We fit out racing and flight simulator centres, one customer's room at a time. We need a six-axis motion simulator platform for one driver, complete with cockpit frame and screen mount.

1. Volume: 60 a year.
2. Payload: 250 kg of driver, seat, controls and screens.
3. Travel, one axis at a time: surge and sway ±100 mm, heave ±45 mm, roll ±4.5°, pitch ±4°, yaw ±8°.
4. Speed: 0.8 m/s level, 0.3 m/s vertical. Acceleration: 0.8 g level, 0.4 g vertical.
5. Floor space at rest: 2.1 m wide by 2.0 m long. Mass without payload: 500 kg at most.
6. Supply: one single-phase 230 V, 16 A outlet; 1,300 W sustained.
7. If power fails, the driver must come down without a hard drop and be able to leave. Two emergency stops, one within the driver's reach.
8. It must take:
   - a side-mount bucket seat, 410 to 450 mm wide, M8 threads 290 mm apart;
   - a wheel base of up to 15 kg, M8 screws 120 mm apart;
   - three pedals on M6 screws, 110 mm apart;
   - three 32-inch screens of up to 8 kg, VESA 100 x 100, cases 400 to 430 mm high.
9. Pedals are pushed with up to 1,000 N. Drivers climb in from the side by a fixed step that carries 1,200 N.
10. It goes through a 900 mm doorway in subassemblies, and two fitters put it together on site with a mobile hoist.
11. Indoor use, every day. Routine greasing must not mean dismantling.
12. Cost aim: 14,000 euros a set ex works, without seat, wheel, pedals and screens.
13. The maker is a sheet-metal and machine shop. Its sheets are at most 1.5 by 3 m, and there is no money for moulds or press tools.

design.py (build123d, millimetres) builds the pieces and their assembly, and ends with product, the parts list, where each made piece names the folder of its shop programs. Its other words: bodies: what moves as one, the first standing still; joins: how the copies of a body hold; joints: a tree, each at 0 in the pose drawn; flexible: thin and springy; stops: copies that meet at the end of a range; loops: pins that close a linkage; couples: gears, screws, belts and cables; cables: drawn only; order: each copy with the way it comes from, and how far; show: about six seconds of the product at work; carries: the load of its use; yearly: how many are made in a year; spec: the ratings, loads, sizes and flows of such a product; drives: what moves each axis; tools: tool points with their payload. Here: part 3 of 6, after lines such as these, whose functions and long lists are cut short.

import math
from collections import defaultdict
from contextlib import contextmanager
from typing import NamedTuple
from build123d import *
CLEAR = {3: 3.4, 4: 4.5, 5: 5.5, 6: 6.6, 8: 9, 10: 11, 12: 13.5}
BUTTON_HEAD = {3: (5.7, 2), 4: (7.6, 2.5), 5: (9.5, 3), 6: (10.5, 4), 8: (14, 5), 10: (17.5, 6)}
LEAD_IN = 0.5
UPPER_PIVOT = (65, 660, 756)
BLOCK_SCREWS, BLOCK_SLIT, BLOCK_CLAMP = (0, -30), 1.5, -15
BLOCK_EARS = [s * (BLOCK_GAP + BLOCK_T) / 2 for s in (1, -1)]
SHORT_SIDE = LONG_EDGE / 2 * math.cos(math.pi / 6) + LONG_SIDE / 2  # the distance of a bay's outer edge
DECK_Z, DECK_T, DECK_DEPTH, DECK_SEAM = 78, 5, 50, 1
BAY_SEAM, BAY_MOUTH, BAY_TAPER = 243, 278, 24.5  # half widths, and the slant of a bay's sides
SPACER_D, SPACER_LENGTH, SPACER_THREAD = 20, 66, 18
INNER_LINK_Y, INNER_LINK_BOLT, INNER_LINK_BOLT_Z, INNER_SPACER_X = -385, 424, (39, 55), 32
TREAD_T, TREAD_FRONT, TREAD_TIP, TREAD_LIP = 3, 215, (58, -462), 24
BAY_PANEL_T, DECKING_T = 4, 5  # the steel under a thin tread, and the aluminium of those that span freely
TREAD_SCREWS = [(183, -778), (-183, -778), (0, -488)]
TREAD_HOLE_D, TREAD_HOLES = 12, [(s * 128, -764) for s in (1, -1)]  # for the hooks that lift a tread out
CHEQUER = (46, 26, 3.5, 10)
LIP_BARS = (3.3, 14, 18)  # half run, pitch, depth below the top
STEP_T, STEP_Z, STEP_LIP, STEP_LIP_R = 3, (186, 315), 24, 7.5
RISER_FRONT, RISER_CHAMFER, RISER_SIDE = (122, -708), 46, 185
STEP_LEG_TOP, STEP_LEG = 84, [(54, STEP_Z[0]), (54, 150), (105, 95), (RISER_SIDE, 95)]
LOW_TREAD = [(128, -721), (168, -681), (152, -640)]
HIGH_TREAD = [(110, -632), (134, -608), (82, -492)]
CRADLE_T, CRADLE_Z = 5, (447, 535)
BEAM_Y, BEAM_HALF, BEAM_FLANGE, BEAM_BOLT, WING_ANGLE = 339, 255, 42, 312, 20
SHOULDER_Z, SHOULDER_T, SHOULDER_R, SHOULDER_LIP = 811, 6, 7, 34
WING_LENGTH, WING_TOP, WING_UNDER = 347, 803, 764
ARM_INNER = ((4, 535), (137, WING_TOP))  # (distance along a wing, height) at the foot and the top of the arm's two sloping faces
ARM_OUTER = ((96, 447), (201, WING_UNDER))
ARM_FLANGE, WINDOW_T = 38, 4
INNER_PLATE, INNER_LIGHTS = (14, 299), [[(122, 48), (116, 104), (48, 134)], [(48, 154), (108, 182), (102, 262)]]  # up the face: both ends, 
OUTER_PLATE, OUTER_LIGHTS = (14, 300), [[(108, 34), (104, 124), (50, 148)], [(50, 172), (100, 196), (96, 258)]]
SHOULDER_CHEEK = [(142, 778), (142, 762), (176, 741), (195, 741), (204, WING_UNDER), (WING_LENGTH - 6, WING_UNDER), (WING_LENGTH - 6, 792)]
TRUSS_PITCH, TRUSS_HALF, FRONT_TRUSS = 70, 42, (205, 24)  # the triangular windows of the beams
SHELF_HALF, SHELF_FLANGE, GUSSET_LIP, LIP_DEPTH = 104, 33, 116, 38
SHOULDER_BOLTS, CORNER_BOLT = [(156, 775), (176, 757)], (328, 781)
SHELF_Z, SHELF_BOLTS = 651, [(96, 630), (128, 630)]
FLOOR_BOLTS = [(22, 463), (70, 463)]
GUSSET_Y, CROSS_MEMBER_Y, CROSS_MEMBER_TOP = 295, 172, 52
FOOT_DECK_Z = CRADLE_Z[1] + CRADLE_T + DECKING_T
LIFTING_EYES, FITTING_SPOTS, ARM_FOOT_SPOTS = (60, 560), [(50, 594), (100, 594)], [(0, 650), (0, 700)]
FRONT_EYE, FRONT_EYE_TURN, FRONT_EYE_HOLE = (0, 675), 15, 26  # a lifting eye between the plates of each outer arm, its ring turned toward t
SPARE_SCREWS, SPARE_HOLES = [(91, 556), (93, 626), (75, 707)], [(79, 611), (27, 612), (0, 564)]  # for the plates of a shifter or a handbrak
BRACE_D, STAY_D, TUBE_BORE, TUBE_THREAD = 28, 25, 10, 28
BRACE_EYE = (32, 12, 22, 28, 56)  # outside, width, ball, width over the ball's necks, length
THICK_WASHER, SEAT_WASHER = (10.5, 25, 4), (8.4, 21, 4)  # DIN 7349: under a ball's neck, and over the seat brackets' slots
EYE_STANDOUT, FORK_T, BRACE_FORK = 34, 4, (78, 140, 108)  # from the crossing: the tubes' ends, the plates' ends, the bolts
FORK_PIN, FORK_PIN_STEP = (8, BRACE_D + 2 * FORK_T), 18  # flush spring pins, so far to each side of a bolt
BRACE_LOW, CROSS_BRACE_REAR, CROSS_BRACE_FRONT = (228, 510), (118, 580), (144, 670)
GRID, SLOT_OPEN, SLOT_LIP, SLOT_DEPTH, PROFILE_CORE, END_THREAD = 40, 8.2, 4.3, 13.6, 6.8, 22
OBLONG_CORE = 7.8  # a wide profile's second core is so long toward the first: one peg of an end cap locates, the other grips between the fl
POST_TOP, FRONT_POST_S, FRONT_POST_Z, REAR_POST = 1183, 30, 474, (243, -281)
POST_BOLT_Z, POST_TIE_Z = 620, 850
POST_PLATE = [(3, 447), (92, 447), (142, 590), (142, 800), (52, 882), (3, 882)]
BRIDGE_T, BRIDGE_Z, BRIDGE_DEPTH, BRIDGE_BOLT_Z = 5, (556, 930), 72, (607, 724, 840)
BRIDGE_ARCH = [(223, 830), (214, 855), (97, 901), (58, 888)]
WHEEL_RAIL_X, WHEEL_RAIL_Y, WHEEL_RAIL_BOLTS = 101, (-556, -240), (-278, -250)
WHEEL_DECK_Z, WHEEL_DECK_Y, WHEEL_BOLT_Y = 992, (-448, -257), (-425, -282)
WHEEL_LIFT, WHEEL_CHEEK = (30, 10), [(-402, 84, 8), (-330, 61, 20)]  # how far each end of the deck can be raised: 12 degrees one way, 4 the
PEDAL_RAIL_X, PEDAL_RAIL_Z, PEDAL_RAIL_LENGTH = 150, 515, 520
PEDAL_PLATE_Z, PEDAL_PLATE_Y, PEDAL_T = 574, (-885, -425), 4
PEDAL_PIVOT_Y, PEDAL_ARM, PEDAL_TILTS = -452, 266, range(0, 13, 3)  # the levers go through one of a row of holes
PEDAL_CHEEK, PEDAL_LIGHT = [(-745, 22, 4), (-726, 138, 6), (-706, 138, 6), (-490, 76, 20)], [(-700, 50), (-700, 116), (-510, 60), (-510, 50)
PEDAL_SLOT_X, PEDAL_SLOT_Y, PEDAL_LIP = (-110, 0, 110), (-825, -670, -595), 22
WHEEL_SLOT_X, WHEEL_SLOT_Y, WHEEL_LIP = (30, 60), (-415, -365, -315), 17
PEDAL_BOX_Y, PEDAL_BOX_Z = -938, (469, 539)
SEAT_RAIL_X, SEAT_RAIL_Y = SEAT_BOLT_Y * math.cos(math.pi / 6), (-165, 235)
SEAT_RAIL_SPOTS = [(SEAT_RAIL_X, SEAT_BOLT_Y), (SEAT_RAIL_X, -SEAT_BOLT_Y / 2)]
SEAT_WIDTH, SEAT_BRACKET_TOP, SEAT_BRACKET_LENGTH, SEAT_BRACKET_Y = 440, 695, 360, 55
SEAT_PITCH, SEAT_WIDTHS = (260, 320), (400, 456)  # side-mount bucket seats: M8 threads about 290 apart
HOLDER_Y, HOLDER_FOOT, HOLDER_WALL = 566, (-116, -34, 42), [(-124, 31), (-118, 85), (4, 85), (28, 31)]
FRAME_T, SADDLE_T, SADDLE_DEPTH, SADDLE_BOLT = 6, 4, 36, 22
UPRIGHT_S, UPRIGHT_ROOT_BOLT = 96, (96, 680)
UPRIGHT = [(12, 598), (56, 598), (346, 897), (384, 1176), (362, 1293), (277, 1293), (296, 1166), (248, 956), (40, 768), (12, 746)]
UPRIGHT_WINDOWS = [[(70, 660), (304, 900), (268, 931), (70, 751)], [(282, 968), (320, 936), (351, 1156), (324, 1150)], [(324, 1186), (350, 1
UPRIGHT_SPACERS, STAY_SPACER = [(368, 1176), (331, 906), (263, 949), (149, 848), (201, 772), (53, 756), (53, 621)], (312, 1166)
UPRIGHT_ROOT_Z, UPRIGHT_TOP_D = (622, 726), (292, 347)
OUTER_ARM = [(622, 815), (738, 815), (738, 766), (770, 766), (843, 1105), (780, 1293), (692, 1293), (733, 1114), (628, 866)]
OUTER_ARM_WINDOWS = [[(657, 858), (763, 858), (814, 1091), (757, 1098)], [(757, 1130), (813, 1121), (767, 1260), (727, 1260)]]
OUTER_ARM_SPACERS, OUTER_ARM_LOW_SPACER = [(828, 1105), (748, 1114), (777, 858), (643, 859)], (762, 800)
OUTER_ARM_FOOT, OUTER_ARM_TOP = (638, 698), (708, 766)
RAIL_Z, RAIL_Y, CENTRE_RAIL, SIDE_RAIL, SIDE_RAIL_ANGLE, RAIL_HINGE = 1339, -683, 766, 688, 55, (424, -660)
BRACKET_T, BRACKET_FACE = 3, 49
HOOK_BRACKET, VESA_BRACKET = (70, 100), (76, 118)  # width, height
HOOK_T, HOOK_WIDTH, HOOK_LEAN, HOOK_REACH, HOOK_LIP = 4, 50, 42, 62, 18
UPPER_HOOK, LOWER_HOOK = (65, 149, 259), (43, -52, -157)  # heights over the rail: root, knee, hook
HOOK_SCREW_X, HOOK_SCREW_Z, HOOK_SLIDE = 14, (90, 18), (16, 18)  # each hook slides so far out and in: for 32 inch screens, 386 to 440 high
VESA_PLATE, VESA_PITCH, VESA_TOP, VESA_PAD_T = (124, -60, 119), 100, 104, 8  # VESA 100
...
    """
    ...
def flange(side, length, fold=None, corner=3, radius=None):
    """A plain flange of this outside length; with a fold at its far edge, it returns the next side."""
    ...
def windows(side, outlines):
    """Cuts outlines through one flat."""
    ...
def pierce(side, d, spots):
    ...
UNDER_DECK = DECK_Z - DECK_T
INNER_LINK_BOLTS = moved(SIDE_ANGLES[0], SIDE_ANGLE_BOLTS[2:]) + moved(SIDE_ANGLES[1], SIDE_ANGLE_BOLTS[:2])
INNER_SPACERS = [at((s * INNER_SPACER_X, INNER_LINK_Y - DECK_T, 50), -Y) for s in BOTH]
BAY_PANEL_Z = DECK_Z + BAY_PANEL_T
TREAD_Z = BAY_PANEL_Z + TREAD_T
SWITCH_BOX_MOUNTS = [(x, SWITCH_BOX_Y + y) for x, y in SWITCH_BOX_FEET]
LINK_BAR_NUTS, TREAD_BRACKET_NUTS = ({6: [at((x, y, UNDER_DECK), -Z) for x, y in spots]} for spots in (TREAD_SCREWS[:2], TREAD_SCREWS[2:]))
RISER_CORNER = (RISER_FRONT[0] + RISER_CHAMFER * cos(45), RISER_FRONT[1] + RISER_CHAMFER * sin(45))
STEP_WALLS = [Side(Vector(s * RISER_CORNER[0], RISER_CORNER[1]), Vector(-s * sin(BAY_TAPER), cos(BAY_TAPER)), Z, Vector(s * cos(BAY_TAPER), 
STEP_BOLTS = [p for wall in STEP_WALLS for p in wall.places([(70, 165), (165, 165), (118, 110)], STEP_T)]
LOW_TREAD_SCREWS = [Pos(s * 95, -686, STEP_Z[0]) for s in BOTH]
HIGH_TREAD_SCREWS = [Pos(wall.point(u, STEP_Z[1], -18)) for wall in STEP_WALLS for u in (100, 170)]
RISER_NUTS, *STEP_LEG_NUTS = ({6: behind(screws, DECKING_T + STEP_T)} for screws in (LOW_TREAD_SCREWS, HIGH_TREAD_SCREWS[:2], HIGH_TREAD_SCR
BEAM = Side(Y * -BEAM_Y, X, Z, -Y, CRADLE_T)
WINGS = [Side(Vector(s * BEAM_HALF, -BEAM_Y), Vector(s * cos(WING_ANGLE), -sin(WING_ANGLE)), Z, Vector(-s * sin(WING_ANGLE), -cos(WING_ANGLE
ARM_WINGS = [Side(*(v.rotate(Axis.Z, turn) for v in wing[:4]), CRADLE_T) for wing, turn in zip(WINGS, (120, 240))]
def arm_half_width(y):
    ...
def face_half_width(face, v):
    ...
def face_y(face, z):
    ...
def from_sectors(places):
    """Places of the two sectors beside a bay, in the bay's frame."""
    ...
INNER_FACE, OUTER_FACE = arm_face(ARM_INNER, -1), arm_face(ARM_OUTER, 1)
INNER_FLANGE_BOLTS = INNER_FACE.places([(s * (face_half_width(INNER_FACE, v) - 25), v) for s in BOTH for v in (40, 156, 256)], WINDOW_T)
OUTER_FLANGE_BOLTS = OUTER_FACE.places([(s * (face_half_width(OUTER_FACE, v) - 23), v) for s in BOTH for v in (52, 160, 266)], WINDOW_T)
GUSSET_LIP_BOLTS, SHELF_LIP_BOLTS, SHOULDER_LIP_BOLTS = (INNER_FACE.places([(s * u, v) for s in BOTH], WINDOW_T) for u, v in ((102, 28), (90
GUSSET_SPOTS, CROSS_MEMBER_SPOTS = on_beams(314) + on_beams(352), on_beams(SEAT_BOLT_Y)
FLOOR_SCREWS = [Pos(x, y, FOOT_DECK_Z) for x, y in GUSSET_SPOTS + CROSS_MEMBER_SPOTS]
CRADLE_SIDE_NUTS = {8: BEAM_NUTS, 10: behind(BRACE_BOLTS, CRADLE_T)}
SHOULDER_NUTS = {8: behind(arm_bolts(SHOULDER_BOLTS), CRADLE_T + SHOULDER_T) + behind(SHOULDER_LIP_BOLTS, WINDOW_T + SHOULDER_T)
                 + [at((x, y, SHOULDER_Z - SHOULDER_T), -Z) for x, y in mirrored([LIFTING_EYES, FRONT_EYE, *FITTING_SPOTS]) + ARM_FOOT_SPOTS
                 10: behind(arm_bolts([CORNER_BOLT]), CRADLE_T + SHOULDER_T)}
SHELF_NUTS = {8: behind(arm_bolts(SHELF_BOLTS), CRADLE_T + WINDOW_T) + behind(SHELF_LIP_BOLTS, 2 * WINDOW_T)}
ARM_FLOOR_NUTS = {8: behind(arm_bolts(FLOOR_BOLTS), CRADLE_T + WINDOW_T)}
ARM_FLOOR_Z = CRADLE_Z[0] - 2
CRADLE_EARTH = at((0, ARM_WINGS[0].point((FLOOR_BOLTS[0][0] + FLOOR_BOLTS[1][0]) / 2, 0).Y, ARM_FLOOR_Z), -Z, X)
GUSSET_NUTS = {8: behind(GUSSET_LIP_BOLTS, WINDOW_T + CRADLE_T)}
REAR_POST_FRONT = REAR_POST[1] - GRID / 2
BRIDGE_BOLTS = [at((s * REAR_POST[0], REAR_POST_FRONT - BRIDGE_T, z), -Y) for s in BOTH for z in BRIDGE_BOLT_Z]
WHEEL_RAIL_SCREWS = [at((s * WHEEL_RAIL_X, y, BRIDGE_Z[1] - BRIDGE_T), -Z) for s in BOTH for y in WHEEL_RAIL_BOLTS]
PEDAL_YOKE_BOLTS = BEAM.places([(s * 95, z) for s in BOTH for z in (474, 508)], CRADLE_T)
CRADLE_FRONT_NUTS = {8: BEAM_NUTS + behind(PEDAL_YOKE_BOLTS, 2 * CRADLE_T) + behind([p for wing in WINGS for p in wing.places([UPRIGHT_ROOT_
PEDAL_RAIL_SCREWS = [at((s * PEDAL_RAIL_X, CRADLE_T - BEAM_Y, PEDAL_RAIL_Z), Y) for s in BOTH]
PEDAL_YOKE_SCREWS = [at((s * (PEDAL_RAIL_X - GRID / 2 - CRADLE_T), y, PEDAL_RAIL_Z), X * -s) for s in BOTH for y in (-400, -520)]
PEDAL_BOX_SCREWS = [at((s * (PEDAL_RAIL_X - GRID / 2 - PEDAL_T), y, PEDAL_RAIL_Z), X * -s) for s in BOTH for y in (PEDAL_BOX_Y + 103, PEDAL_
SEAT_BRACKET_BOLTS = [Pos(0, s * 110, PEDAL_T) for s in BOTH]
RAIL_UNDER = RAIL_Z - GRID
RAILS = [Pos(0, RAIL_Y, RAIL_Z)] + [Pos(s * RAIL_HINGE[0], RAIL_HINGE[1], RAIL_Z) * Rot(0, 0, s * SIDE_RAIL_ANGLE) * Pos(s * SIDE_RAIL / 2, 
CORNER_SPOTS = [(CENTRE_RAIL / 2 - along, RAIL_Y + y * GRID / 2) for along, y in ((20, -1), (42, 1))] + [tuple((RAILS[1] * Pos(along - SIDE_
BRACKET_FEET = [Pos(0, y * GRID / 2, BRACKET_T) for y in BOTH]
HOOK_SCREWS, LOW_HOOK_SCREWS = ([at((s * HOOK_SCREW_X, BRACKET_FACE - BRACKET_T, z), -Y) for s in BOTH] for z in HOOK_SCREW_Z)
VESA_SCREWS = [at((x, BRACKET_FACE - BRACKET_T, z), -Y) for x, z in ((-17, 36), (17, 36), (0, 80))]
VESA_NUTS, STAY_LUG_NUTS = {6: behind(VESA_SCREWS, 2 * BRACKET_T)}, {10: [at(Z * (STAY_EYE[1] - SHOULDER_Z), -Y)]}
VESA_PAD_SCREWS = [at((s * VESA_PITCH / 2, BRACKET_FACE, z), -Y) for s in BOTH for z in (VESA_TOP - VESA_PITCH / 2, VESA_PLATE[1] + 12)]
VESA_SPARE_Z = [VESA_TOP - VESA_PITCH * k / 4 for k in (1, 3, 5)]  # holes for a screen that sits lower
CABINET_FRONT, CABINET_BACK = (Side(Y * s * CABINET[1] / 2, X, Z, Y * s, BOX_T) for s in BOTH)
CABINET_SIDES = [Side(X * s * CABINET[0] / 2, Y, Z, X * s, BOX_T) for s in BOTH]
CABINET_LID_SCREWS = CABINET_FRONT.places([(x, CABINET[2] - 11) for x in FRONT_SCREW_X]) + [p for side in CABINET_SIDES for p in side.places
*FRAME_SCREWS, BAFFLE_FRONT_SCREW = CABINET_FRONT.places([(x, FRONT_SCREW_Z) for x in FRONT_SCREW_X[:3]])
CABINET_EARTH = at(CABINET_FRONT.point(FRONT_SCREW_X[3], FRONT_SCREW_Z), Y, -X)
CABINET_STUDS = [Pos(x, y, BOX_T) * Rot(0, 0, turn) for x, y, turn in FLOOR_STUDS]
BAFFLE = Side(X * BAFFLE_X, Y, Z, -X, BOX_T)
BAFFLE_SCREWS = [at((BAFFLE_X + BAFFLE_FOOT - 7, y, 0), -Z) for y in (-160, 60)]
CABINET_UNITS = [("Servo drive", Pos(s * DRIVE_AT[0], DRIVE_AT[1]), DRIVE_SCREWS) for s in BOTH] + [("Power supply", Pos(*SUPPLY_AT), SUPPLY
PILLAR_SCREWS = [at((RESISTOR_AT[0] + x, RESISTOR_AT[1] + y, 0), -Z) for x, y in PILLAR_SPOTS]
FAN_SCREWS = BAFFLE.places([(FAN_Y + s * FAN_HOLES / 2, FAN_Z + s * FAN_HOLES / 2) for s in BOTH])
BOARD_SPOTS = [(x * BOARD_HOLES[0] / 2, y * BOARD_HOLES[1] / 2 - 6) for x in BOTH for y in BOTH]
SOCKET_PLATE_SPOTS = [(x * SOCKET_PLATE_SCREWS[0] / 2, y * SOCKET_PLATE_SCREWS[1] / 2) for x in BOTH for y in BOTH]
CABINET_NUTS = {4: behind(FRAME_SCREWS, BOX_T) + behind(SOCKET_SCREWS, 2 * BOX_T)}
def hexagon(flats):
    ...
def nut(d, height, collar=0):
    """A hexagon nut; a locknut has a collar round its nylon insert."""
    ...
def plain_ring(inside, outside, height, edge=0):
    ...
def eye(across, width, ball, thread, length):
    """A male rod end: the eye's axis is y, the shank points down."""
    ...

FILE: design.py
def make_inner_link():
    """Closes a bay's inner end."""
    face, half = Side(Y * INNER_LINK_Y, X, Z, Y, DECK_T), BAY_MOUTH - (SHORT_SIDE + INNER_LINK_Y) * tan(BAY_TAPER)
    with BuildPart() as part:
        for side in panel(face, rectangle(-half, half, DECK_Z - DECK_DEPTH, UNDER_DECK - 1), {1: 90 - BAY_TAPER, 3: 90 - BAY_TAPER}):
            flange(side, 54)
        holes(INNER_LINK_BOLTS, CLEAR[8], DECK_T)
        holes(behind(INNER_SPACERS, DECK_T), CLEAR[8], DECK_T)
    return part.part


def make_spacer():
    with BuildPart() as part:
        turned(ring(0, SPACER_D, 0, SPACER_LENGTH, LEAD_IN))
        tapped([Pos(0, 0, SPACER_LENGTH), Rot(180, 0, 0)], 8, SPACER_THREAD)
    return part.part


def make_tread_bracket():
    top, y = level(DECK_Z, DECK_T), INNER_LINK_Y - DECK_T - SPACER_LENGTH
    with BuildPart() as part:
        side, = panel(top, [(50, y), (-50, y), (-50, y - 48, 3), (50, y - 48, 3)], {0: 90})
        flange(side, 42)
        holes([p * Pos(0, 0, SPACER_LENGTH + DECK_T) for p in INNER_SPACERS], CLEAR[8], DECK_T)
        clinch_holes(TREAD_BRACKET_NUTS, DECK_T)
    return part.part


def chequer(inside, t, turn=45):
    """Groups of three bars, crossed from cell to cell, in all cells whose middle passes the test."""
    cell, length, least, pitch = CHEQUER
    width, bars = max(least, t), []
    for i in range(-22, 23):
        for j in range(-22, 23):
            middle = Vector(i * cell, j * cell).rotate(Axis.Z, turn)
            if inside(middle.X, middle.Y):
                along = X.rotate(Axis.Z, turn + 90 * ((i + j) % 2)) * (length - width) / 2
                across = Z.cross(along).normalized() * pitch
                bars += [slot(tuple(middle + across * k - along), tuple(middle + across * k + along), width) for k in (-1, 0, 1)]
    return bars


def tread_half_width(y):
    return TREAD_TIP[0] + (TREAD_FRONT - TREAD_TIP[0]) * (TREAD_TIP[1] - y) / (SHORT_SIDE + TREAD_T + TREAD_TIP[1])


def bay_panel(z, t):
    """The sheet that covers a bay, with its lip over the link bar; returns its top and its lip."""
    top, front = level(z, t), -SHORT_SIDE - t
    lip, = panel(top, [(-TREAD_FRONT, front), (TREAD_FRONT, front), (*TREAD_TIP, 5), (-TREAD_TIP[0], TREAD_TIP[1], 5)], {0: 90})
    flange(lip, z - DECK_Z + TREAD_LIP)
    pierce(top, CLEAR[6], TREAD_SCREWS)
    pierce(top, TREAD_HOLE_D, TREAD_HOLES)
    return top, lip


def make_tread():
    with BuildPart() as part:
        top, lip = bay_panel(TREAD_Z, TREAD_T)
        windows(top, chequer(lambda x, y: -785 < y < -505 and abs(x) < tread_half_width(y) - 24 and all(math.dist((x, y), s) > 24 for s in TREAD_SCREWS + TREAD_HOLES + SWITCH_BOX_MOUNTS), TREAD_T))
        run, pitch, middle = LIP_BARS
        windows(lip, [slot((k * pitch - run, middle + run), (k * pitch + run, middle - run), CHEQUER[2]) for k in range(-14, 15) if k % 4 != 2])
        pierce(top, CLEAR[6], SWITCH_BOX_MOUNTS)
    return part.part


def make_tread_panel():
    """Carries a tread from the link bar to the bracket."""
    top, front = level(BAY_PANEL_Z, BAY_PANEL_T), TREAD_T - SHORT_SIDE
    with BuildPart() as part:
        panel(top, mirrored([(tread_half_width(front), front, 3), (*TREAD_TIP, 5)]))
        pierce(top, CLEAR[6], TREAD_SCREWS + SWITCH_BOX_MOUNTS)
        pierce(top, TREAD_HOLE_D, TREAD_HOLES)
    return part.part


def make_step_panel():
    with BuildPart() as part:
        bay_panel(BAY_PANEL_Z, BAY_PANEL_T)
    return part.part


def make_step_riser():
    """Welded on the step panel; the lower tread lies on its rim."""
    face, top = Side(Y * RISER_FRONT[1], X, Z, -Y, STEP_T), STEP_Z[0] - DECKING_T
    with BuildPart() as part:
        right, ledge, left = panel(face, rectangle(-RISER_FRONT[0], RISER_FRONT[0], BAY_PANEL_Z, top), {1: 45, 2: (90, 8, 8), 3: 45})
        flange(ledge, 36)
        for side in (right, left):
            high = side.root[1][0]
            wall, = panel(side, [(BAY_PANEL_Z, RISER_CHAMFER), (high, RISER_CHAMFER)], {0: 45 + BAY_TAPER})
            panel(wall, [(BAY_PANEL_Z, RISER_SIDE), (top, RISER_SIDE, 3), (top, 12)])
        holes(STEP_BOLTS, CLEAR[8], 2 * STEP_T)
        clinch_holes(RISER_NUTS, STEP_T)
    return part.part


def step_leg(hand):
    wall = STEP_WALLS[hand < 0]
    face, top = wall._replace(origin=wall.point(0, 0, STEP_T)), STEP_Z[1] - DECKING_T
    with BuildPart() as part:
        ledge, = panel(face, [(RISER_SIDE, top), (STEP_LEG_TOP, top), *rounded(STEP_LEG, 5)], {0: 90})
        flange(ledge, 34)
        holes(STEP_BOLTS, CLEAR[8], STEP_T)
        clinch_holes(STEP_LEG_NUTS[hand < 0], STEP_T)
    return part.part


def make_step_leg_right():
    return step_leg(1)


def make_step_leg_left():
    with BuildPart() as part:
        add(mirror(step_leg(1), Plane.YZ, mode=Mode.PRIVATE))
    return part.part


def step_tread(z, half, screws, inside):
    """A tread with a lip on its front and on both its cut corners."""
    top, count = level(z, DECKING_T), 2 * len(half)
    with BuildPart() as part:
        for side in panel(top, mirrored(half), {0: 90, count - 2: 90, count - 1: 90}, STEP_LIP_R):
            flange(side, STEP_LIP)
        windows(top, chequer(lambda x, y: inside(abs(x), y) and all(math.dist((x, y), tuple(s.position)[:2]) > 22 for s in screws), DECKING_T))
        holes(screws, CLEAR[6], DECKING_T)
    return part.part


def make_lower_tread():
    notch, tip = (tuple(STEP_WALLS[0].point(u, 0, -0.3))[:2] for u in (48, RISER_SIDE))
    return step_tread(STEP_Z[0], [*LOW_TREAD, notch, (*tip, 4)], LOW_TREAD_SCREWS, lambda x, y: -690 < y < -525 and x < RISER_CORNER[0] - 26 - (y - RISER_CORNER[1]) * tan(BAY_TAPER))


def make_upper_tread():
    return step_tread(STEP_Z[1], [*HIGH_TREAD[:2], (*HIGH_TREAD[2], 4)], HIGH_TREAD_SCREWS, lambda x, y: -605 < y < -510 and x < 75)


# ======================================================================== Cradle
def triangle(x, half, up):
    low, high = CRADLE_Z[0] + 22, CRADLE_Z[1] - 22
    return rounded([(x - half, low), (x + half, low), (x, high + 4)] if up else [(x - half, high), (x + half, high), (x, low - 4)], 3)


def cradle_side():
    """A beam with a wing at each end; the wings of two neighbours are the walls of one arm."""
    low, high = CRADLE_Z
    inner, outer = (ARM_WINGS[0].out.get_angle(face.out) for face in (INNER_FACE, OUTER_FACE))
    under, right, over, left = panel(BEAM, rectangle(-BEAM_HALF, BEAM_HALF, low, high), {0: (90, 4, 4), 1: -WING_ANGLE, 2: (90, 15, 15), 3: -WING_ANGLE})
    flange(under, BEAM_FLANGE)
    flange(over, BEAM_FLANGE)
    points = [(low, 8), *[(z, s) for s, z in ARM_OUTER], (WING_UNDER, WING_LENGTH, 8), (WING_TOP, WING_LENGTH, 8), *[(z, s) for s, z in ARM_INNER[::-1]], (high, 3)]
    for wing in (right, left):
        for side in panel(wing, points, {1: (outer, 34, 46), 5: (inner, 22, 16)}):
            flange(side, ARM_FLANGE)
    for wing in WINGS:
        pierce(wing, CLEAR[8], SHOULDER_BOLTS + SHELF_BOLTS + FLOOR_BOLTS)
        pierce(wing, CLEAR[10], [CORNER_BOLT])


def make_cradle_side():
    with BuildPart() as part:
        cradle_side()
        windows(BEAM, [triangle(TRUSS_PITCH * k, TRUSS_HALF, k % 2) for k in range(-2, 3)])
        clinch_holes(CRADLE_SIDE_NUTS, CRADLE_T)
    return part.part


def make_cradle_front():
    with BuildPart() as part:
        cradle_side()
        windows(BEAM, [triangle(0, TRUSS_HALF, True)] + [triangle(s * FRONT_TRUSS[0], FRONT_TRUSS[1], False) for s in BOTH])
        holes(PEDAL_RAIL_SCREWS, CLEAR[8], CRADLE_T)
        clinch_holes(CRADLE_FRONT_NUTS, CRADLE_T)
    return part.part


def window_plate(face, low, high, lights, bolts):
    """A plate on the flanges of an arm, with two windows."""
    front = face._replace(origin=face.point(0, 0, WINDOW_T))
    with BuildPart() as part:
        panel(front, mirrored([(face_half_width(face, v) - 11, v, 5) for v in (low, high)]))
        windows(front, [mirrored(rounded(light, 9)) for light in lights])
        holes(bolts, CLEAR[8], WINDOW_T)
    return part.part


def make_inner_window_plate():
    return window_plate(INNER_FACE, *INNER_PLATE, INNER_LIGHTS, INNER_FLANGE_BOLTS + GUSSET_LIP_BOLTS + SHELF_LIP_BOLTS + SHOULDER_LIP_BOLTS)


def make_outer_window_plate():
    return window_plate(OUTER_FACE, *OUTER_PLATE, OUTER_LIGHTS, OUTER_FLANGE_BOLTS)


SHOULDER_END = ARM_WINGS[0].point(WING_LENGTH, 0).Y
INNER_SLOPE = INNER_FACE.out.get_angle(Z)


def inside_arm(y):
    """Half the clear width between an arm's wings."""
    return arm_half_width(y) - CRADLE_T / ARM_WINGS[0].out.X


def wing_flange(side, points):
    """A flange that lies inside a wing, from points (distance along the wing, height)."""
    start = ARM_WINGS[0].origin.dot(ARM_WINGS[0].u)
    panel(side, [(start + s, abs(side.origin.Z - z), 3) for s, z in points])


def shoulder_block_screws():
    return [block_place(hand) * Pos(x, y, SHOULDER_Z - UPPER_PIVOT[2]) for hand in BOTH for y in BLOCK_EARS for x in BLOCK_SCREWS]


SHOULDER_SPARE_SCREWS = [Pos(x, y, SHOULDER_Z) for x, y in mirrored(SPARE_SCREWS)]


def make_shoulder():
    top, inner = level(SHOULDER_Z, SHOULDER_T), face_y(INNER_FACE, SHOULDER_Z)
    with BuildPart() as part:
        right, lip, left, apron = panel(top, mirrored([(inside_arm(y), y) for y in (inner, SHOULDER_END)]), {0: (90, 8, 0), 1: 90, 2: (90, 0, 8), 3: (INNER_SLOPE, 22, 22)}, SHOULDER_R)
        flange(lip, SHOULDER_LIP)
        flange(apron, LIP_DEPTH)
        for side in (right, left):
            wing_flange(side, SHOULDER_CHEEK)
        clinch_holes(SHOULDER_NUTS, SHOULDER_T)
        countersunk(shoulder_block_screws(), 8, SHOULDER_T, 9.5)
        countersunk(SHOULDER_SPARE_SCREWS, 6, SHOULDER_T)
        pierce(top, CLEAR[6], mirrored(SPARE_HOLES))
    return part.part


def make_arm_shelf():
    """Stiffens an arm halfway up, behind the bar between its windows."""
    inner, ends = face_y(INNER_FACE, SHELF_Z), [ARM_WINGS[0].point(s, 0, -CRADLE_T - WINDOW_T) for s in (SHELF_BOLTS[0][0] - 12, SHELF_BOLTS[1][0] + 11)]
    with BuildPart() as part:
        right, left, lip = panel(Side(Z * SHELF_Z, X, Y, -Z, WINDOW_T), mirrored([(SHELF_HALF, inner), (SHELF_HALF, ends[0].Y, 3), *[(p.X, p.Y) for p in ends]]), {2: -90, 4: -90, 7: 180 - INNER_SLOPE})
        flange(right, SHELF_FLANGE)
        flange(left, SHELF_FLANGE)
        flange(lip, LIP_DEPTH)
        clinch_holes(SHELF_NUTS, WINDOW_T)
    return part.part


def make_arm_floor():
    """Closes an arm's foot."""
    near, far = (ARM_WINGS[0].point(s, 0).Y for s in (FLOOR_BOLTS[0][0] - 13, FLOOR_BOLTS[1][0] + 12))
    with BuildPart() as part:
        for side in panel(Side(Z * ARM_FLOOR_Z, X, Y, -Z, WINDOW_T), mirrored([(inside_arm(y), y) for y in (near, far)]), {0: 90, 2: 90}):
            flange(side, 30)
        clinch_holes(ARM_FLOOR_NUTS, WINDOW_T)
        holes([CRADLE_EARTH], CLEAR[5], WINDOW_T)
    return part.part


def beam_edge(y):
    """Where a plate that lies on the beams' flanges ends, so far out in a sector."""
    return (BEAM_Y - 2 * CRADLE_T - y * sin(30)) / cos(30)


def floor_bolts():
    """The screws that come up through the floor into the seat rails and the rear posts."""
    return [at((s * x, y, CRADLE_Z[1]), -Z) for s in BOTH for x, y in [*SEAT_RAIL_SPOTS, REAR_POST]]


def in_any_sector(places):
    return [frame * p for frame in SECTORS for p in places]


def make_corner_gusset():
    top = level(CRADLE_Z[1] + CRADLE_T, CRADLE_T)
    far = face_y(INNER_FACE, top.origin.Z)
    with BuildPart() as part:
        lip, = panel(top, mirrored([(beam_edge(GUSSET_Y), GUSSET_Y, 3), (beam_edge(far - 12), far - 12, 3), (GUSSET_LIP, far - 12, 2), (GUSSET_LIP, far)]), {3: -INNER_SLOPE})
        flange(lip, LIP_DEPTH)
        pierce(top, CLEAR[8], GUSSET_SPOTS)
        holes(from_sectors([p for p in floor_bolts() if p.position.Y == REAR_POST[1]]), CLEAR[8], CRADLE_T)
        clinch_holes(GUSSET_NUTS, CRADLE_T)
    return part.part


def make_cross_member():
    """Three of these lie between the middles of the beams."""
    top, near, far = level(CRADLE_Z[1] + CRADLE_T, CRADLE_T), CROSS_MEMBER_Y, CROSS_MEMBER_Y + CROSS_MEMBER_TOP
    with BuildPart() as part:
        web, = panel(top, mirrored([(beam_edge(near), near), (beam_edge(far), far, 3)]), {3: (90, 42, 42)})
        foot = flange(web, top.origin.Z - CRADLE_Z[0], -90)
        (low, _), (high, _) = foot.root
        panel(foot, [(low + 40, 32, 3), (high - 40, 32, 3)])
        windows(web, [rounded([(x - 40, 24 + 44 * up), (x + 40, 24 + 44 * up), (x, 72 - 52 * up)], 3) for x, up in ((TRUSS_PITCH * k, k % 2) for k in range(-2, 3))])
        pierce(top, CLEAR[8], CROSS_MEMBER_SPOTS)
        holes([p for p in in_any_sector(floor_bolts()) if near < p.position.Y < far], CLEAR[8], CRADLE_T)
    return part.part


def make_foot_deck():
    top, far = level(FOOT_DECK_Z, DECKING_T), face_y(INNER_FACE, FOOT_DECK_Z) - 10
    screws = in_any_sector(FLOOR_SCREWS)

    def open_floor(x, y):
        out = [Vector(x, y).rotate(Axis.Z, turn).Y for turn in (0, 120, 240)]
        return -BEAM_BOLT + 24 < min(out) and max(out) < GUSSET_Y - 10 and (abs(x) < SEAT_RAIL_X - 36 or y < SEAT_RAIL_Y[0] - 16) and y < 140

    with BuildPart() as part:
        panel(top, [(*tuple((frame * Pos(s * beam_edge(far), far)).position)[:2], 5) for frame in SECTORS for s in BOTH])
        windows(top, chequer(open_floor, DECKING_T))
        holes(screws, CLEAR[8], DECKING_T)
        holes(floor_bolts(), CLEAR[8], CRADLE_T + DECKING_T)
    return part.part


def make_lifting_eye():
    """DIN 580 M8."""
    with BuildPart() as part:
        turned([(0, -13), (4, -13), (4, 0), (10, 0), (10, 2), (7, 6), (0, 6)])
        with Locations(at(Z * 18, X)):
            Torus(14, 4)
    return part.part

def make_brace_eye():
    across, width, ball, _, length = BRACE_EYE
    return eye(across, width, ball, 12, length)


def make_brace_eye_ball():
    _, _, ball, width, _ = BRACE_EYE
    with BuildPart() as part:
        Sphere(ball / 2)
        Cylinder(6.5, width)
        Hole(5.05)
    return part.part


def make_thick_washer():
    return plain_ring(*THICK_WASHER)


def make_seat_washer():
    return plain_ring(*SEAT_WASHER)


def make_jam_nut_m12():
    return nut(12, 6)


def brace_seats(hand):
    """In a bay whose rear arm lies on the given hand: where the balls of the long brace and the cross brace sit, each from the rear."""
    rear, front = WINGS[::hand]
    lift = THICK_WASHER[2] + BRACE_EYE[3] / 2
    return rear.places([CORNER_BOLT], lift) + BEAM.places([(-hand * BRACE_LOW[0], BRACE_LOW[1])], lift), rear.places([CROSS_BRACE_REAR], lift) + front.places([CROSS_BRACE_FRONT], lift)


def brace_crossing(hand=1):
    """A frame at the crossing: z up the long brace to its rear end, y square to both braces."""
    (a, b), (c, d) = ([seat.position for seat in seats] for seats in brace_seats(hand))
    along, other = (a - b).normalized(), (c - d).normalized()
    normal = along.cross(other).normalized()
    return at(b + along * (d - b).dot(other.cross(normal)) / along.dot(other.cross(normal)), along, normal.cross(along))


def tube_length(seats):
    return round((seats[0].position - seats[1].position).length) - 2 * EYE_STANDOUT


def fork_tube_length(end):
    return round((brace_seats(1)[0][end].position - brace_crossing().position).length) - EYE_STANDOUT - BRACE_FORK[0]


def fork_holes():
    """(diameter, distance from the crossing) of the bolt and the two pins that make a tube rigid in the fork."""
    return [(8.5, BRACE_FORK[2])] + [(FORK_PIN[0], BRACE_FORK[2] + s * FORK_PIN_STEP) for s in BOTH]


def strut(d, length, forked=False):
    """A thick-walled tube, tapped M12 for a rod end; a forked one has three cross holes at its other end."""
    with BuildPart() as part:
        turned(ring(TUBE_BORE, d, 0, length))
        bore([Pos(0, 0, length)] + [Rot(180, 0, 0)] * (not forked), [(6, 0), (6, TUBE_THREAD), (5.1, TUBE_THREAD), (5.1, TUBE_THREAD + 5)])
        for hole, along in fork_holes() * forked:
            holes([at((0, d / 2, along - BRACE_FORK[0]), Y)], hole, d)
    return part.part


def make_long_brace_rear():
    return strut(BRACE_D, fork_tube_length(0), True)


def make_long_brace_front():
    return strut(BRACE_D, fork_tube_length(1), True)


def make_cross_brace():
    return strut(STAY_D, tube_length(brace_seats(1)[1]))


def make_brace_fork():
    """Two of these carry the long brace past the cross brace."""
    top, end = level(FORK_T, FORK_T), BRACE_FORK[1]
    with BuildPart() as part:
        panel(top, mirrored([(end - 14, -19, 4), (end, 0, 4), (end - 14, 19, 4)]))
        windows(top, [slot((-45, 0), (45, 0), 14)])
        for hole, along in fork_holes():
            pierce(top, hole, [(along, 0), (-along, 0)])
    return part.part


def make_spring_pin():
    """As it sits in its holes, with its slit closed."""
    d, length = FORK_PIN
    return plain_ring(d - 3, d + 0.04, length, LEAD_IN)


# ======================================================================== Cockpit
def profile(cells):
    """The section of a slotted profile, 40 wide and so many times 40 long."""
    half, middles = GRID / 2, [(k - (cells - 1) / 2) * GRID for k in range(cells)]
    groove = outline(mirrored([(SLOT_OPEN / 2, half + 1), (SLOT_OPEN / 2, half - SLOT_LIP), (10, half - SLOT_LIP), (10, half - 6), (4.5, half - SLOT_DEPTH)]))
    with BuildSketch() as sketch:
        RectangleRounded(cells * GRID, GRID, 4)
        for x in middles:
            add([Pos(x, 0) * Rot(0, 0, turn) * groove for turn in (0, 180, *[-90] * (x == middles[-1]), *[90] * (x == middles[0]))], mode=Mode.SUBTRACT)
        with Locations((middles[0], 0)):
            Circle(PROFILE_CORE / 2, mode=Mode.SUBTRACT)
        with Locations(*[(x * (cells * half - 5), y * (half - 5)) for x in BOTH for y in BOTH]):
            RectangleRounded(5, 5, 1, mode=Mode.SUBTRACT)
        if cells > 1:
            add(outline(mirrored([(6, -16, 1), (6, -12, 1), (13, -4, 1), (13, 4, 1), (6, 12, 1), (6, 16, 1)])), mode=Mode.SUBTRACT)
            with Locations((middles[-1], 0)):
                SlotOverall(OBLONG_CORE, PROFILE_CORE, mode=Mode.SUBTRACT)
    return sketch.sketch


def slotted_bar(length, cells=1, end_thread=False):
    with BuildPart() as part:
        extrude(profile(cells), length)
        if end_thread:
            holes([Rot(180, 0, 0)], 8, END_THREAD)
    return part.part


def make_front_post():
    return slotted_bar(POST_TOP - FRONT_POST_Z)


def make_rear_post():
    return slotted_bar(POST_TOP - FOOT_DECK_Z, end_thread=True)


def make_wheel_rail():
    return slotted_bar(WHEEL_RAIL_Y[1] - WHEEL_RAIL_Y[0])


def make_pedal_rail():
    return slotted_bar(PEDAL_RAIL_LENGTH, end_thread=True)


def make_seat_rail():
    return slotted_bar(SEAT_RAIL_Y[1] - SEAT_RAIL_Y[0])


def end_cap(cells):
    with BuildPart() as part:
        prism(Plane.XY, rectangle(-cells * GRID / 2, cells * GRID / 2, -GRID / 2, GRID / 2, 4), 0, 4)
        with GridLocations(GRID, 0, cells, 1):
            Cylinder(PROFILE_CORE / 2 + 0.02, 10, align=HANG)
    return part.part


def make_end_cap():
    return end_cap(1)


def make_wide_end_cap():
    return end_cap(2)


def make_slot_nut():
    """For slot 8; its origin lies in the profile's face, and the slot runs along x."""
    with BuildPart() as part:
        prism(Plane.YZ, mirrored([(3.9, -2.3), (3.9, -SLOT_LIP), (6.5, -SLOT_LIP), (6.5, -9), (5, -10.3)]), -10, 10)
        holes([Pos()], 8, SLOT_DEPTH)
    return part.part


def make_clamping_lever(d=8, length=16):
    """An adjustable handle on a stud; the handle points along -x."""
    with BuildPart() as part:
        turned([(0, -length), (d / 2, -length), (d / 2, 0), (7, 0), (7, 8), (9, 8), (9, 28, 3), (0, 28)])
        prism(Plane.XZ, [(0, 14), (0, 26), (-62, 46, 3), (-65, 38, 3)], -5.5, 5.5)
    return part.part


def make_post_plate():
    """Bolted outside a front wing; it carries a post and an upright. x runs out along the wing."""
    face = Side(Y * -CRADLE_T / 2, X, Z, -Y, CRADLE_T)
    with BuildPart() as part:
        panel(face, rounded(POST_PLATE, 4))
        pierce(face, CLEAR[8], [SHELF_BOLTS[0], UPRIGHT_ROOT_BOLT, *FLOOR_BOLTS] + [(FRONT_POST_S, z) for z in (POST_BOLT_Z, POST_TIE_Z)])
        pierce(face, BUTTON_HEAD[8][0] + 2, SHELF_BOLTS[1:])
    return part.part


def make_post_tie():
    """Ties a rear post to the post plate."""
    x, wing = REAR_POST[0] + GRID / 2, WINGS[0]
    corner = wing.point((x - BEAM_HALF) / wing.u.X, 0).Y
    face = Side(X * x, Y, Z, -X, PEDAL_T)
    with BuildPart() as part:
        side, = panel(face, [(corner, -18), (corner, 18), (REAR_POST[1] + 16, 18, 3), (REAR_POST[1] + 16, -18, 3)], {0: 90 - WING_ANGLE})
        flange(side, 38)
        pierce(face, CLEAR[8], [(REAR_POST[1], 0)])
        holes(wing.places([(FRONT_POST_S, 0)]), CLEAR[8], PEDAL_T)
    return part.part


def make_bridge():
    """The arch between the rear posts, over the driver's shins."""
    face, (low, high), outer = Side(Y * (REAR_POST_FRONT - BRIDGE_T), X, Z, -Y, BRIDGE_T), BRIDGE_Z, REAR_POST[0] + GRID / 2 - 1
    reach = REAR_POST[0] - GRID / 2 - 2
    half = [*rounded(BRIDGE_ARCH[::-1], 12), (BRIDGE_ARCH[0][0], low, 4), (outer, low, 4), (outer, high - 16, 4), (reach, high - 16, 3), (reach, high)]
    with BuildPart() as part:
        top, = panel(face, mirrored(half), {len(half) - 1: 90})
        flange(top, BRIDGE_DEPTH, corner=8)
        holes(BRIDGE_BOLTS + WHEEL_RAIL_SCREWS, CLEAR[8], BRIDGE_T)
    return part.part


def make_wheel_deck():
    top, half, (front, rear) = level(WHEEL_DECK_Z, TREAD_T), WHEEL_RAIL_X + GRID / 2 + TREAD_T, WHEEL_DECK_Y
    with BuildPart() as part:
        lip, right, left = panel(top, rectangle(-half, half, front, rear), {0: 90, 1: 90, 3: 90})
        flange(lip, WHEEL_LIP)
        for side in (right, left):
            bolt = WHEEL_DECK_Z - BRIDGE_Z[1] - GRID / 2
            panel(side, [(side.root[0][0], *WHEEL_CHEEK[0][1:]), *WHEEL_CHEEK, (rear, WHEEL_CHEEK[1][1], 8)])
            windows(side, [slot((y, bolt), (y, bolt + lift), CLEAR[8]) for y, lift in zip(WHEEL_BOLT_Y, WHEEL_LIFT)])
        windows(top, [slot((s * x, y), (s * x, y + 24), 8.5) for s in BOTH for x in WHEEL_SLOT_X for y in WHEEL_SLOT_Y])  # for the M8 screws of wheel motors
    return part.part


def make_pedal_yoke():
    """On the front beam, between the pedal rails."""
    face, half, (low, high) = Side(Y * -BEAM_Y, X, Z, Y, CRADLE_T), PEDAL_RAIL_X - GRID / 2, (CRADLE_Z[0] + 8, CRADLE_Z[1] - 4)
    with BuildPart() as part:
        for side in panel(face, rectangle(-half, half, low, high), {1: 90, 3: 90}):
            panel(side, [(low, 60, 10), (PEDAL_RAIL_Z - 18, 200, 6), (high, 200, 6)])
        windows(face, [triangle(0, TRUSS_HALF, True)])
        holes(PEDAL_YOKE_BOLTS + PEDAL_YOKE_SCREWS, CLEAR[8], CRADLE_T)
    return part.part


def make_pedal_box():
    """Joins the front ends of the pedal rails."""
    face, half, (low, high) = Side(Y * PEDAL_BOX_Y, X, Z, -Y, PEDAL_T), PEDAL_RAIL_X - GRID / 2, PEDAL_BOX_Z
    with BuildPart() as part:
        right, top, left = panel(face, rectangle(-half, half, low, high), {1: 90, 2: 90, 3: 90})
        flange(top, 76)
        for side in (right, left):
            panel(side, [(low, 10), (low, 80, 10), (PEDAL_RAIL_Z - 16, 160, 6), (high, 160, 6), (high, 10)])
        holes(PEDAL_BOX_SCREWS, CLEAR[8], PEDAL_T)
    return part.part


def make_pedal_plate():
    top, half, (front, rear) = level(PEDAL_PLATE_Z, PEDAL_T), PEDAL_RAIL_X + GRID / 2 + PEDAL_T, PEDAL_PLATE_Y
    bolt = PEDAL_PLATE_Z - PEDAL_RAIL_Z
    with BuildPart() as part:
        lip, right, left = panel(top, rectangle(-half, half, front, rear), {0: 90, 1: 90, 3: 90})
        flange(lip, PEDAL_LIP)
        for side in (right, left):
            panel(side, [(side.root[0][0], PEDAL_LIP, 3), *PEDAL_CHEEK, (rear, PEDAL_CHEEK[-1][1], 6)])
            windows(side, [rounded(PEDAL_LIGHT, 4)])
            pierce(side, CLEAR[8], [(PEDAL_PIVOT_Y, bolt)] + [(PEDAL_PIVOT_Y - PEDAL_ARM * cos(tilt), bolt + PEDAL_ARM * sin(tilt)) for tilt in PEDAL_TILTS])
        windows(top, [slot((x + s * 8, y - 14), (x + s * 8, y + 14), 6.5) for x in PEDAL_SLOT_X for s in BOTH for y in PEDAL_SLOT_Y])  # for the M6 screws of three pedals
    return part.part


def make_seat_bracket():
    """Takes the M8 side bolts of a bucket seat; its origin lies on the seat rail."""
    face, half, wall = Side(Vector(), X, Y, -Z, PEDAL_T), SEAT_BRACKET_LENGTH / 2, SEAT_WIDTH / 2 + PEDAL_T - SEAT_RAIL_X
    top = SEAT_BRACKET_TOP - FOOT_DECK_Z - GRID
    with BuildPart() as part:
        side, = panel(face, [(wall, -half), (wall, half), (-18, half, 6), (-18, -half, 6)], {0: 90})
        panel(side, [(-half, top, 12), (68 - half, top, 12), (103 - half, top - 36, 12), (half - 103, top - 36, 12), (half - 68, top, 12), (half, top, 12)])
        windows(side, [slot(*[(s * pitch / 2, top - 16 - 20 * k) for pitch in SEAT_PITCH], 8.5) for s in BOTH for k in range(3)])
        windows(face, [slot(*[((SEAT_WIDTH - width) / 2, p.position.Y) for width in SEAT_WIDTHS], CLEAR[8]) for p in SEAT_BRACKET_BOLTS])
    return part.part


def make_holder():
    """A plate for a button box, on the right front shoulder."""
    face = Side(Z * (SHOULDER_Z + TREAD_T), X, Y, -Z, TREAD_T)
    with BuildPart() as part:
        side, = panel(face, foot_outline(*HOLDER_FOOT, HOLDER_Y), {0: 90})
        panel(side, rounded(HOLDER_WALL, 5))
        pierce(face, CLEAR[8], [(-x, y) for x, y in FITTING_SPOTS])
    return part.part


# ======================================================================== Screen mount
def frame_plate(shape, lights, spots, wide=()):
    """One of a pair of plates that red spacers keep apart."""
    face = Side(X * FRAME_T / 2, Y, Z, X, FRAME_T)
    with BuildPart() as part:
        panel(face, rounded(shape, 8))
        windows(face, [rounded(light, 5) for light in lights])
        pierce(face, CLEAR[8], spots)
        if wide:
            pierce(face, CLEAR[10], wide)
    return part.part


def upright_saddle_spots():
    return [(CRADLE_T + SADDLE_BOLT, z) for z in UPRIGHT_ROOT_Z] + [(d, RAIL_UNDER - SADDLE_BOLT) for d in UPRIGHT_TOP_D]


def outer_arm_saddle_spots():
    return [(y, SHOULDER_Z + SADDLE_BOLT) for y in OUTER_ARM_FOOT] + [(y, RAIL_UNDER - SADDLE_BOLT) for y in OUTER_ARM_TOP]


def make_upright_plate():
    return frame_plate(UPRIGHT, UPRIGHT_WINDOWS, UPRIGHT_SPACERS + upright_saddle_spots(), [STAY_SPACER])


def make_outer_arm_plate():
    return frame_plate(OUTER_ARM, OUTER_ARM_WINDOWS, OUTER_ARM_SPACERS + [OUTER_ARM_LOW_SPACER] + outer_arm_saddle_spots())


def make_black_spacer():
    return make_spacer()


def make_short_spacer():
    return plain_ring(SHORT_SPACER[0], SPACER_D, SHORT_SPACER[1], LEAD_IN)


def saddle_nuts(sides):
    return {8: [at((s * (SPACER_LENGTH / 2 - SADDLE_T), y, -SADDLE_BOLT), X * -s) for s in BOTH for y in sides]}


def saddle(sides, feet):
    """A channel between a pair of plates, along y, with its back on z = 0."""
    back, half = level(0, SADDLE_T), SPACER_LENGTH / 2
    with BuildPart() as part:
        for side in panel(back, rectangle(-half, half, min(*sides, *feet) - 15, max(*sides, *feet) + 15), {1: 90, 3: 90}):
            flange(side, SADDLE_DEPTH, corner=6)
        clinch_holes(saddle_nuts(sides), SADDLE_T)
        pierce(back, CLEAR[8], [(0, y) for y in feet])
    return part.part


def slot_crossings(origin, way, rail):
    """How far along a line it passes under a rail's two slots."""
    across = rail.y_axis.direction
    return [((rail.position - origin).dot(across) + s * GRID / 2) / way.dot(across) for s in BOTH]


UPRIGHT_RAIL_D = slot_crossings(WINGS[0].point(UPRIGHT_S, 0), WINGS[0].out, RAILS[0])
OUTER_ARM_RAIL_Y = slot_crossings(Vector(), SECTORS[2].y_axis.direction, RAILS[1])


def make_upright_root():
    return saddle(UPRIGHT_ROOT_Z, [SHELF_BOLTS[0][1], UPRIGHT_ROOT_BOLT[1]])


def make_upright_saddle():
    return saddle(UPRIGHT_TOP_D, UPRIGHT_RAIL_D)


def make_outer_arm_foot():
    """A lifting eye's collar passes through its back and bears on the shoulder."""
    with BuildPart() as part:
        add(saddle(OUTER_ARM_FOOT, [y for _, y in ARM_FOOT_SPOTS]))
        holes([Pos(*FRONT_EYE)], FRONT_EYE_HOLE, SADDLE_T)
    return part.part


def make_outer_arm_saddle():
    return saddle(OUTER_ARM_TOP, OUTER_ARM_RAIL_Y)


def make_stay_lug():
    """Takes a stay's lower eye; its origin lies under that eye's bolt, on the shoulder."""
    face = Side(Vector(), X, Y, -Z, CRADLE_T)
    with BuildPart() as part:
        side, = panel(face, foot_outline(*STAY_LUG_FOOT), {0: 90})
        panel(side, STAY_LUG_WALL)
        clinch_holes(STAY_LUG_NUTS, CRADLE_T)
        pierce(face, CLEAR[8], [(x - STAY_EYE[0], y - STAY_LUG_Y) for x, y in FITTING_SPOTS])
    return part.part


def make_stay_lug_right():
    return make_stay_lug()


def make_stay_lug_left():
    with BuildPart() as part:
        add(mirror(make_stay_lug(), Plane.YZ, mode=Mode.PRIVATE))
    return part.part


def stay_seats(hand):
    wing, sector = WINGS[hand < 0], SECTORS[2 if hand > 0 else 1]
    return [at(wing.point(UPRIGHT_S, STAY_SPACER[1], STAY_SPACER[0]), wing.u), sector * at((hand * STAY_EYE[0], STAY_LUG_Y + CRADLE_T + THICK_WASHER[2] + BRACE_EYE[3] / 2, STAY_EYE[1]), Y)]


def make_stay():
    return strut(STAY_D, tube_length(stay_seats(1)))


def make_centre_rail():
    return slotted_bar(CENTRE_RAIL, 2)


def make_side_rail():
    return slotted_bar(SIDE_RAIL, 2)


def make_corner_plate():
    """Above and below the gap between two rails."""
    top = level(PEDAL_T / 2, PEDAL_T)
    centre, side = ([tuple((rail * Pos(x, y)).position)[:2] for x, y in spots] for rail, spots in (
        (RAILS[0], [(CENTRE_RAIL / 2, GRID - 2), (CENTRE_RAIL / 2 - 58, GRID - 2), (CENTRE_RAIL / 2 - 58, 0), (CENTRE_RAIL / 2 - 30, 2 - GRID), (CENTRE_RAIL / 2, 2 - GRID)]),
        (RAILS[1], [(-SIDE_RAIL / 2, 2 - GRID), (30 - SIDE_RAIL / 2, 2 - GRID), (58 - SIDE_RAIL / 2, 0), (58 - SIDE_RAIL / 2, GRID - 2), (-SIDE_RAIL / 2, GRID - 2)])))
    with BuildPart() as part:
        panel(top, rounded([(x - RAIL_HINGE[0], y - RAIL_HINGE[1]) for x, y in centre + side], 5))
        pierce(top, CLEAR[8], [(x - RAIL_HINGE[0], y - RAIL_HINGE[1]) for x, y in CORNER_SPOTS])
    return part.part


def rail_bracket(width, height):
    """A web toward the driver with two gussets, and a foot that is clamped on the rail; returns the web."""
    # The gussets are no deeper than the web is wide
    face, half, reach = Side(Y * BRACKET_FACE, X, Z, Y, BRACKET_T), width / 2, BRACKET_FACE + GRID - 4
    foot, right, left = panel(face, rectangle(-half, half, 0, height), {0: 90, 1: 90, 3: 90})
    flange(foot, reach)
    for side in (right, left):
        panel(side, [(0.5, 9), (0.5, width, 3), (18, width, 8), (height, 18, 5)])
        windows(side, [rounded([(20, 18), (20, width - 14), (height - 22, 18)], 3)])
    holes(BRACKET_FEET, CLEAR[8], BRACKET_T)
    return face


def make_hook_bracket():
    with BuildPart() as part:
        rail_bracket(*HOOK_BRACKET)
        holes(HOOK_SCREWS + LOW_HOOK_SCREWS, CLEAR[6], BRACKET_T)
    return part.part


def make_vesa_bracket():
    with BuildPart() as part:
        face = rail_bracket(*VESA_BRACKET)
        windows(face, [slot(*[(p.position.X, p.position.Z + s * VESA_SLIDE) for s in BOTH], CLEAR[size]) for p, size in zip(VESA_SCREWS, (6, 6, 8))])
    return part.part


def hook(heights, screw):
    """A strip that leans over to the screen and hooks round its edge."""
    (root, knee, end), half = heights, HOOK_WIDTH / 2
    face, lean = Side(Y * BRACKET_FACE, X, Z, -Y, HOOK_T), math.degrees(math.atan(HOOK_LEAN / abs(end - knee)))
    with BuildPart() as part:
        side, = panel(face, [(-half, knee), (half, knee), (half, root, 3), (-half, root, 3)], {0: lean})
        flange(flange(flange(side, math.hypot(HOOK_LEAN, end - knee), 90 - lean), HOOK_REACH, 90), HOOK_LIP)
        out, back = (math.copysign(slide, end) for slide in HOOK_SLIDE)
        windows(face, [slot((s * HOOK_SCREW_X, screw - out), (s * HOOK_SCREW_X, screw + back), CLEAR[6]) for s in BOTH])
    return part.part


def make_upper_hook():
    return hook(UPPER_HOOK, HOOK_SCREW_Z[0])


def make_lower_hook():
    return hook(LOWER_HOOK, HOOK_SCREW_Z[1])


def vesa_spots():
    return [(s * VESA_PITCH / 2, z) for s in BOTH for z in (VESA_TOP, VESA_TOP - VESA_PITCH)]


def make_screen_lever():
    return make_clamping_lever(6, 12)


def make_vesa_plate():
    face, (width, low, high) = Side(Y * BRACKET_FACE, X, Z, -Y, BRACKET_T), VESA_PLATE
    with BuildPart() as part:
        panel(face, rectangle(-width / 2, width / 2, low, high, 8))
        clinch_holes(VESA_NUTS, BRACKET_T)
        holes(VESA_PAD_SCREWS, CLEAR[5], BRACKET_T)
        pierce(face, CLEAR[4], vesa_spots() + [(s * VESA_PITCH / 2, z) for s in BOTH for z in VESA_SPARE_Z])
    return part.part


def make_vesa_pad():
    """Two of these stand between the plate and a curved screen."""
    face, (_, low, high) = Side(Y * (BRACKET_FACE + BRACKET_T), X, Z, -Y, VESA_PAD_T), VESA_PLATE
    with BuildPart() as part:
        panel(face, rectangle(-11, 11, low, high, 8))
        pierce(face, 5, [(0, p.position.Z) for p in VESA_PAD_SCREWS[:2]])
        pierce(face, CLEAR[4], [(0, z) for _, z in vesa_spots()[:2]] + [(0, z) for z in VESA_SPARE_Z])
    return part.part


# ======================================================================== Electrics
def vents(middle, columns, rows, pitch):
    return [(middle[0] + (i - (columns - 1) / 2 + (j % 2) / 2) * pitch, middle[1] + (j - (rows - 1) / 2) * pitch * cos(30)) for j in range(rows) for i in range(columns - j % 2)]


def box_wall(side, height, more):
    """A wall that reaches past both ends of its bend, to close the corners."""
    (low, root), (high, _) = side.root
    panel(side, [(low, root + 2), (low - more, root + 2), (low - more, height, 1), (high + more, height, 1), (high + more, root + 2), (high, root + 2)])

def make_cabinet():
    width, depth, height = CABINET
    floor = level(BOX_T, BOX_T)
    with BuildPart() as part:
        for side in panel(Side(Vector(), X, Y, -Z, BOX_T), rectangle(-width / 2, width / 2, -depth / 2, depth / 2), dict.fromkeys(range(4), 90)):
            box_wall(side, height, 2)
        pierce(floor, CLEAR[6], CABINET_FEET)
        pierce(floor, 4.2, [(BOARD_AT[0] + x, BOARD_AT[1] + y) for x, y in BOARD_SPOTS])
        holes(CABINET_LID_SCREWS + BAFFLE_SCREWS + PILLAR_SCREWS + [BAFFLE_FRONT_SCREW] + [place * p for _, place, screws in CABINET_UNITS for p in screws], CLEAR[4], BOX_T)
        holes([CABINET_EARTH], CLEAR[5], BOX_T)
        holes(CABINET_STUDS, EARTH_STUD[0], BOX_T)
        clinch_holes(CABINET_NUTS, BOX_T)
        windows(CABINET_BACK, [centred(s * LEG_SOCKET_X, LEG_SOCKET_Z, *SOCKET_WINDOW, 4) for s in BOTH])
        for side in CABINET_SIDES:
            pierce(side, SIDE_VENT_D, vents(*SIDE_VENTS))
        windows(CABINET_FRONT, [rectangle(x - w / 2, x + w / 2, z - h / 2, z + h / 2, 1) for x, w, h, axis in DATA_PORTS for z in [BOARD_Z + BOARD[2] + axis]])
        windows(CABINET_FRONT, [rectangle(x - w / 2, x + w / 2, z - h / 2, z + h / 2) for (x, z), w, h in ((ROCKER_AT, 30.2, 22.2), (INLET_AT, C20_BODY[0] + 0.2, C20_BODY[1] + 0.2))])
    return part.part


def make_socket_plate():
    """Carries the two sockets of one leg on a cabinet's back."""
    face = level(0, BOX_T)
    with BuildPart() as part:
        panel(face, centred(0, 0, *SOCKET_PLATE, 6))
        pierce(face, 16.2, [(x, 0) for x in LEG_SOCKET_SIDE])
        pierce(face, CLEAR[4], SOCKET_PLATE_SPOTS)
    return part.part


def make_port_frame():
    """The panel round the data sockets."""
    face = CABINET_FRONT._replace(origin=CABINET_FRONT.point(0, 0, BOX_T))
    with BuildPart() as part:
        panel(face, rectangle(*PORT_FRAME, 2))
        windows(face, [rectangle(*PORT_LIGHT, 4)])
        holes(moved(Pos(0, BOX_T), FRAME_SCREWS + CABINET_LID_SCREWS[:2]), CLEAR[4], BOX_T)
    return part.part


BAFFLE_NUTS = {4: behind(BAFFLE_SCREWS + [BAFFLE_FRONT_SCREW], 2 * BOX_T)}


def make_baffle():
    """Parts a cabinet in two: the air comes in on one side, runs along one drive, through the fan, and back along the other."""
    wall, top = CABINET[1] / 2 - BOX_T, CABINET[2] - BOX_T - 1
    short, end, tab = wall - BAFFLE_GAP, wall - BOX_T, (FRONT_SCREW_Z - 6.5, FRONT_SCREW_Z + 13)
    with BuildPart() as part:
        foot, front = panel(BAFFLE, [(-short, BOX_T), (end - 14, BOX_T), (end - 14, tab[0] + 6), (end - 10, tab[0] + 6), (end - 10, tab[0]), (end, tab[0]), (end, tab[1]), (end - 6, tab[1]), (end - 6, tab[1] + 4),
                                     (short, tab[1] + 4), (short, top, 2), (-short, top, 2)], {0: 90, 5: -90})
        flange(foot, BAFFLE_FOOT)
        flange(front, 16)
        clinch_holes(BAFFLE_NUTS, BOX_T)
        holes(FAN_SCREWS, CLEAR[4], BOX_T)
        pierce(BAFFLE, FAN[0] - 3, [(FAN_Y, FAN_Z)])
        pierce(BAFFLE, BAFFLE_GROMMET[1], [POWER_WAY, SIGNAL_WAY])
    return part.part


def make_baffle_grommet():
    inner, hole, rim = (d / 2 for d in BAFFLE_GROMMET)
    with BuildPart() as part:
        turned([(inner, -BOX_T - 2, 0.8), (hole, -BOX_T - 2), (hole + 0.7, -BOX_T), (hole, -BOX_T), (hole, 0), (rim, 0), (rim, 2, 1), (inner, 2, 1)])
    return part.part


def make_heat_shield():
    """Parts the brake resistor from the legs' leads and sockets, and its wall turns the air up through the fins to the lid's vents."""
    face = Side(Z * (BOX_T + PILLAR[1]), X, Y, -Z, BOX_T)
    left, right, rear, front = SHIELD
    with BuildPart() as part:
        wall, = panel(face, foot_outline(left, right, front - rear, rear, 3), {0: 90})
        flange(wall, SHIELD_WALL)
        pierce(face, CLEAR[4], [tuple(p.position)[:2] for p in PILLAR_SCREWS])
    return part.part


def pillar(height):
    flats, _, depth = PILLAR
    with BuildPart() as part:
        prism(Plane.XY, hexagon(flats), 0, height)
        holes([Pos(0, 0, height), Rot(180, 0, 0)], 4, depth)
    return part.part
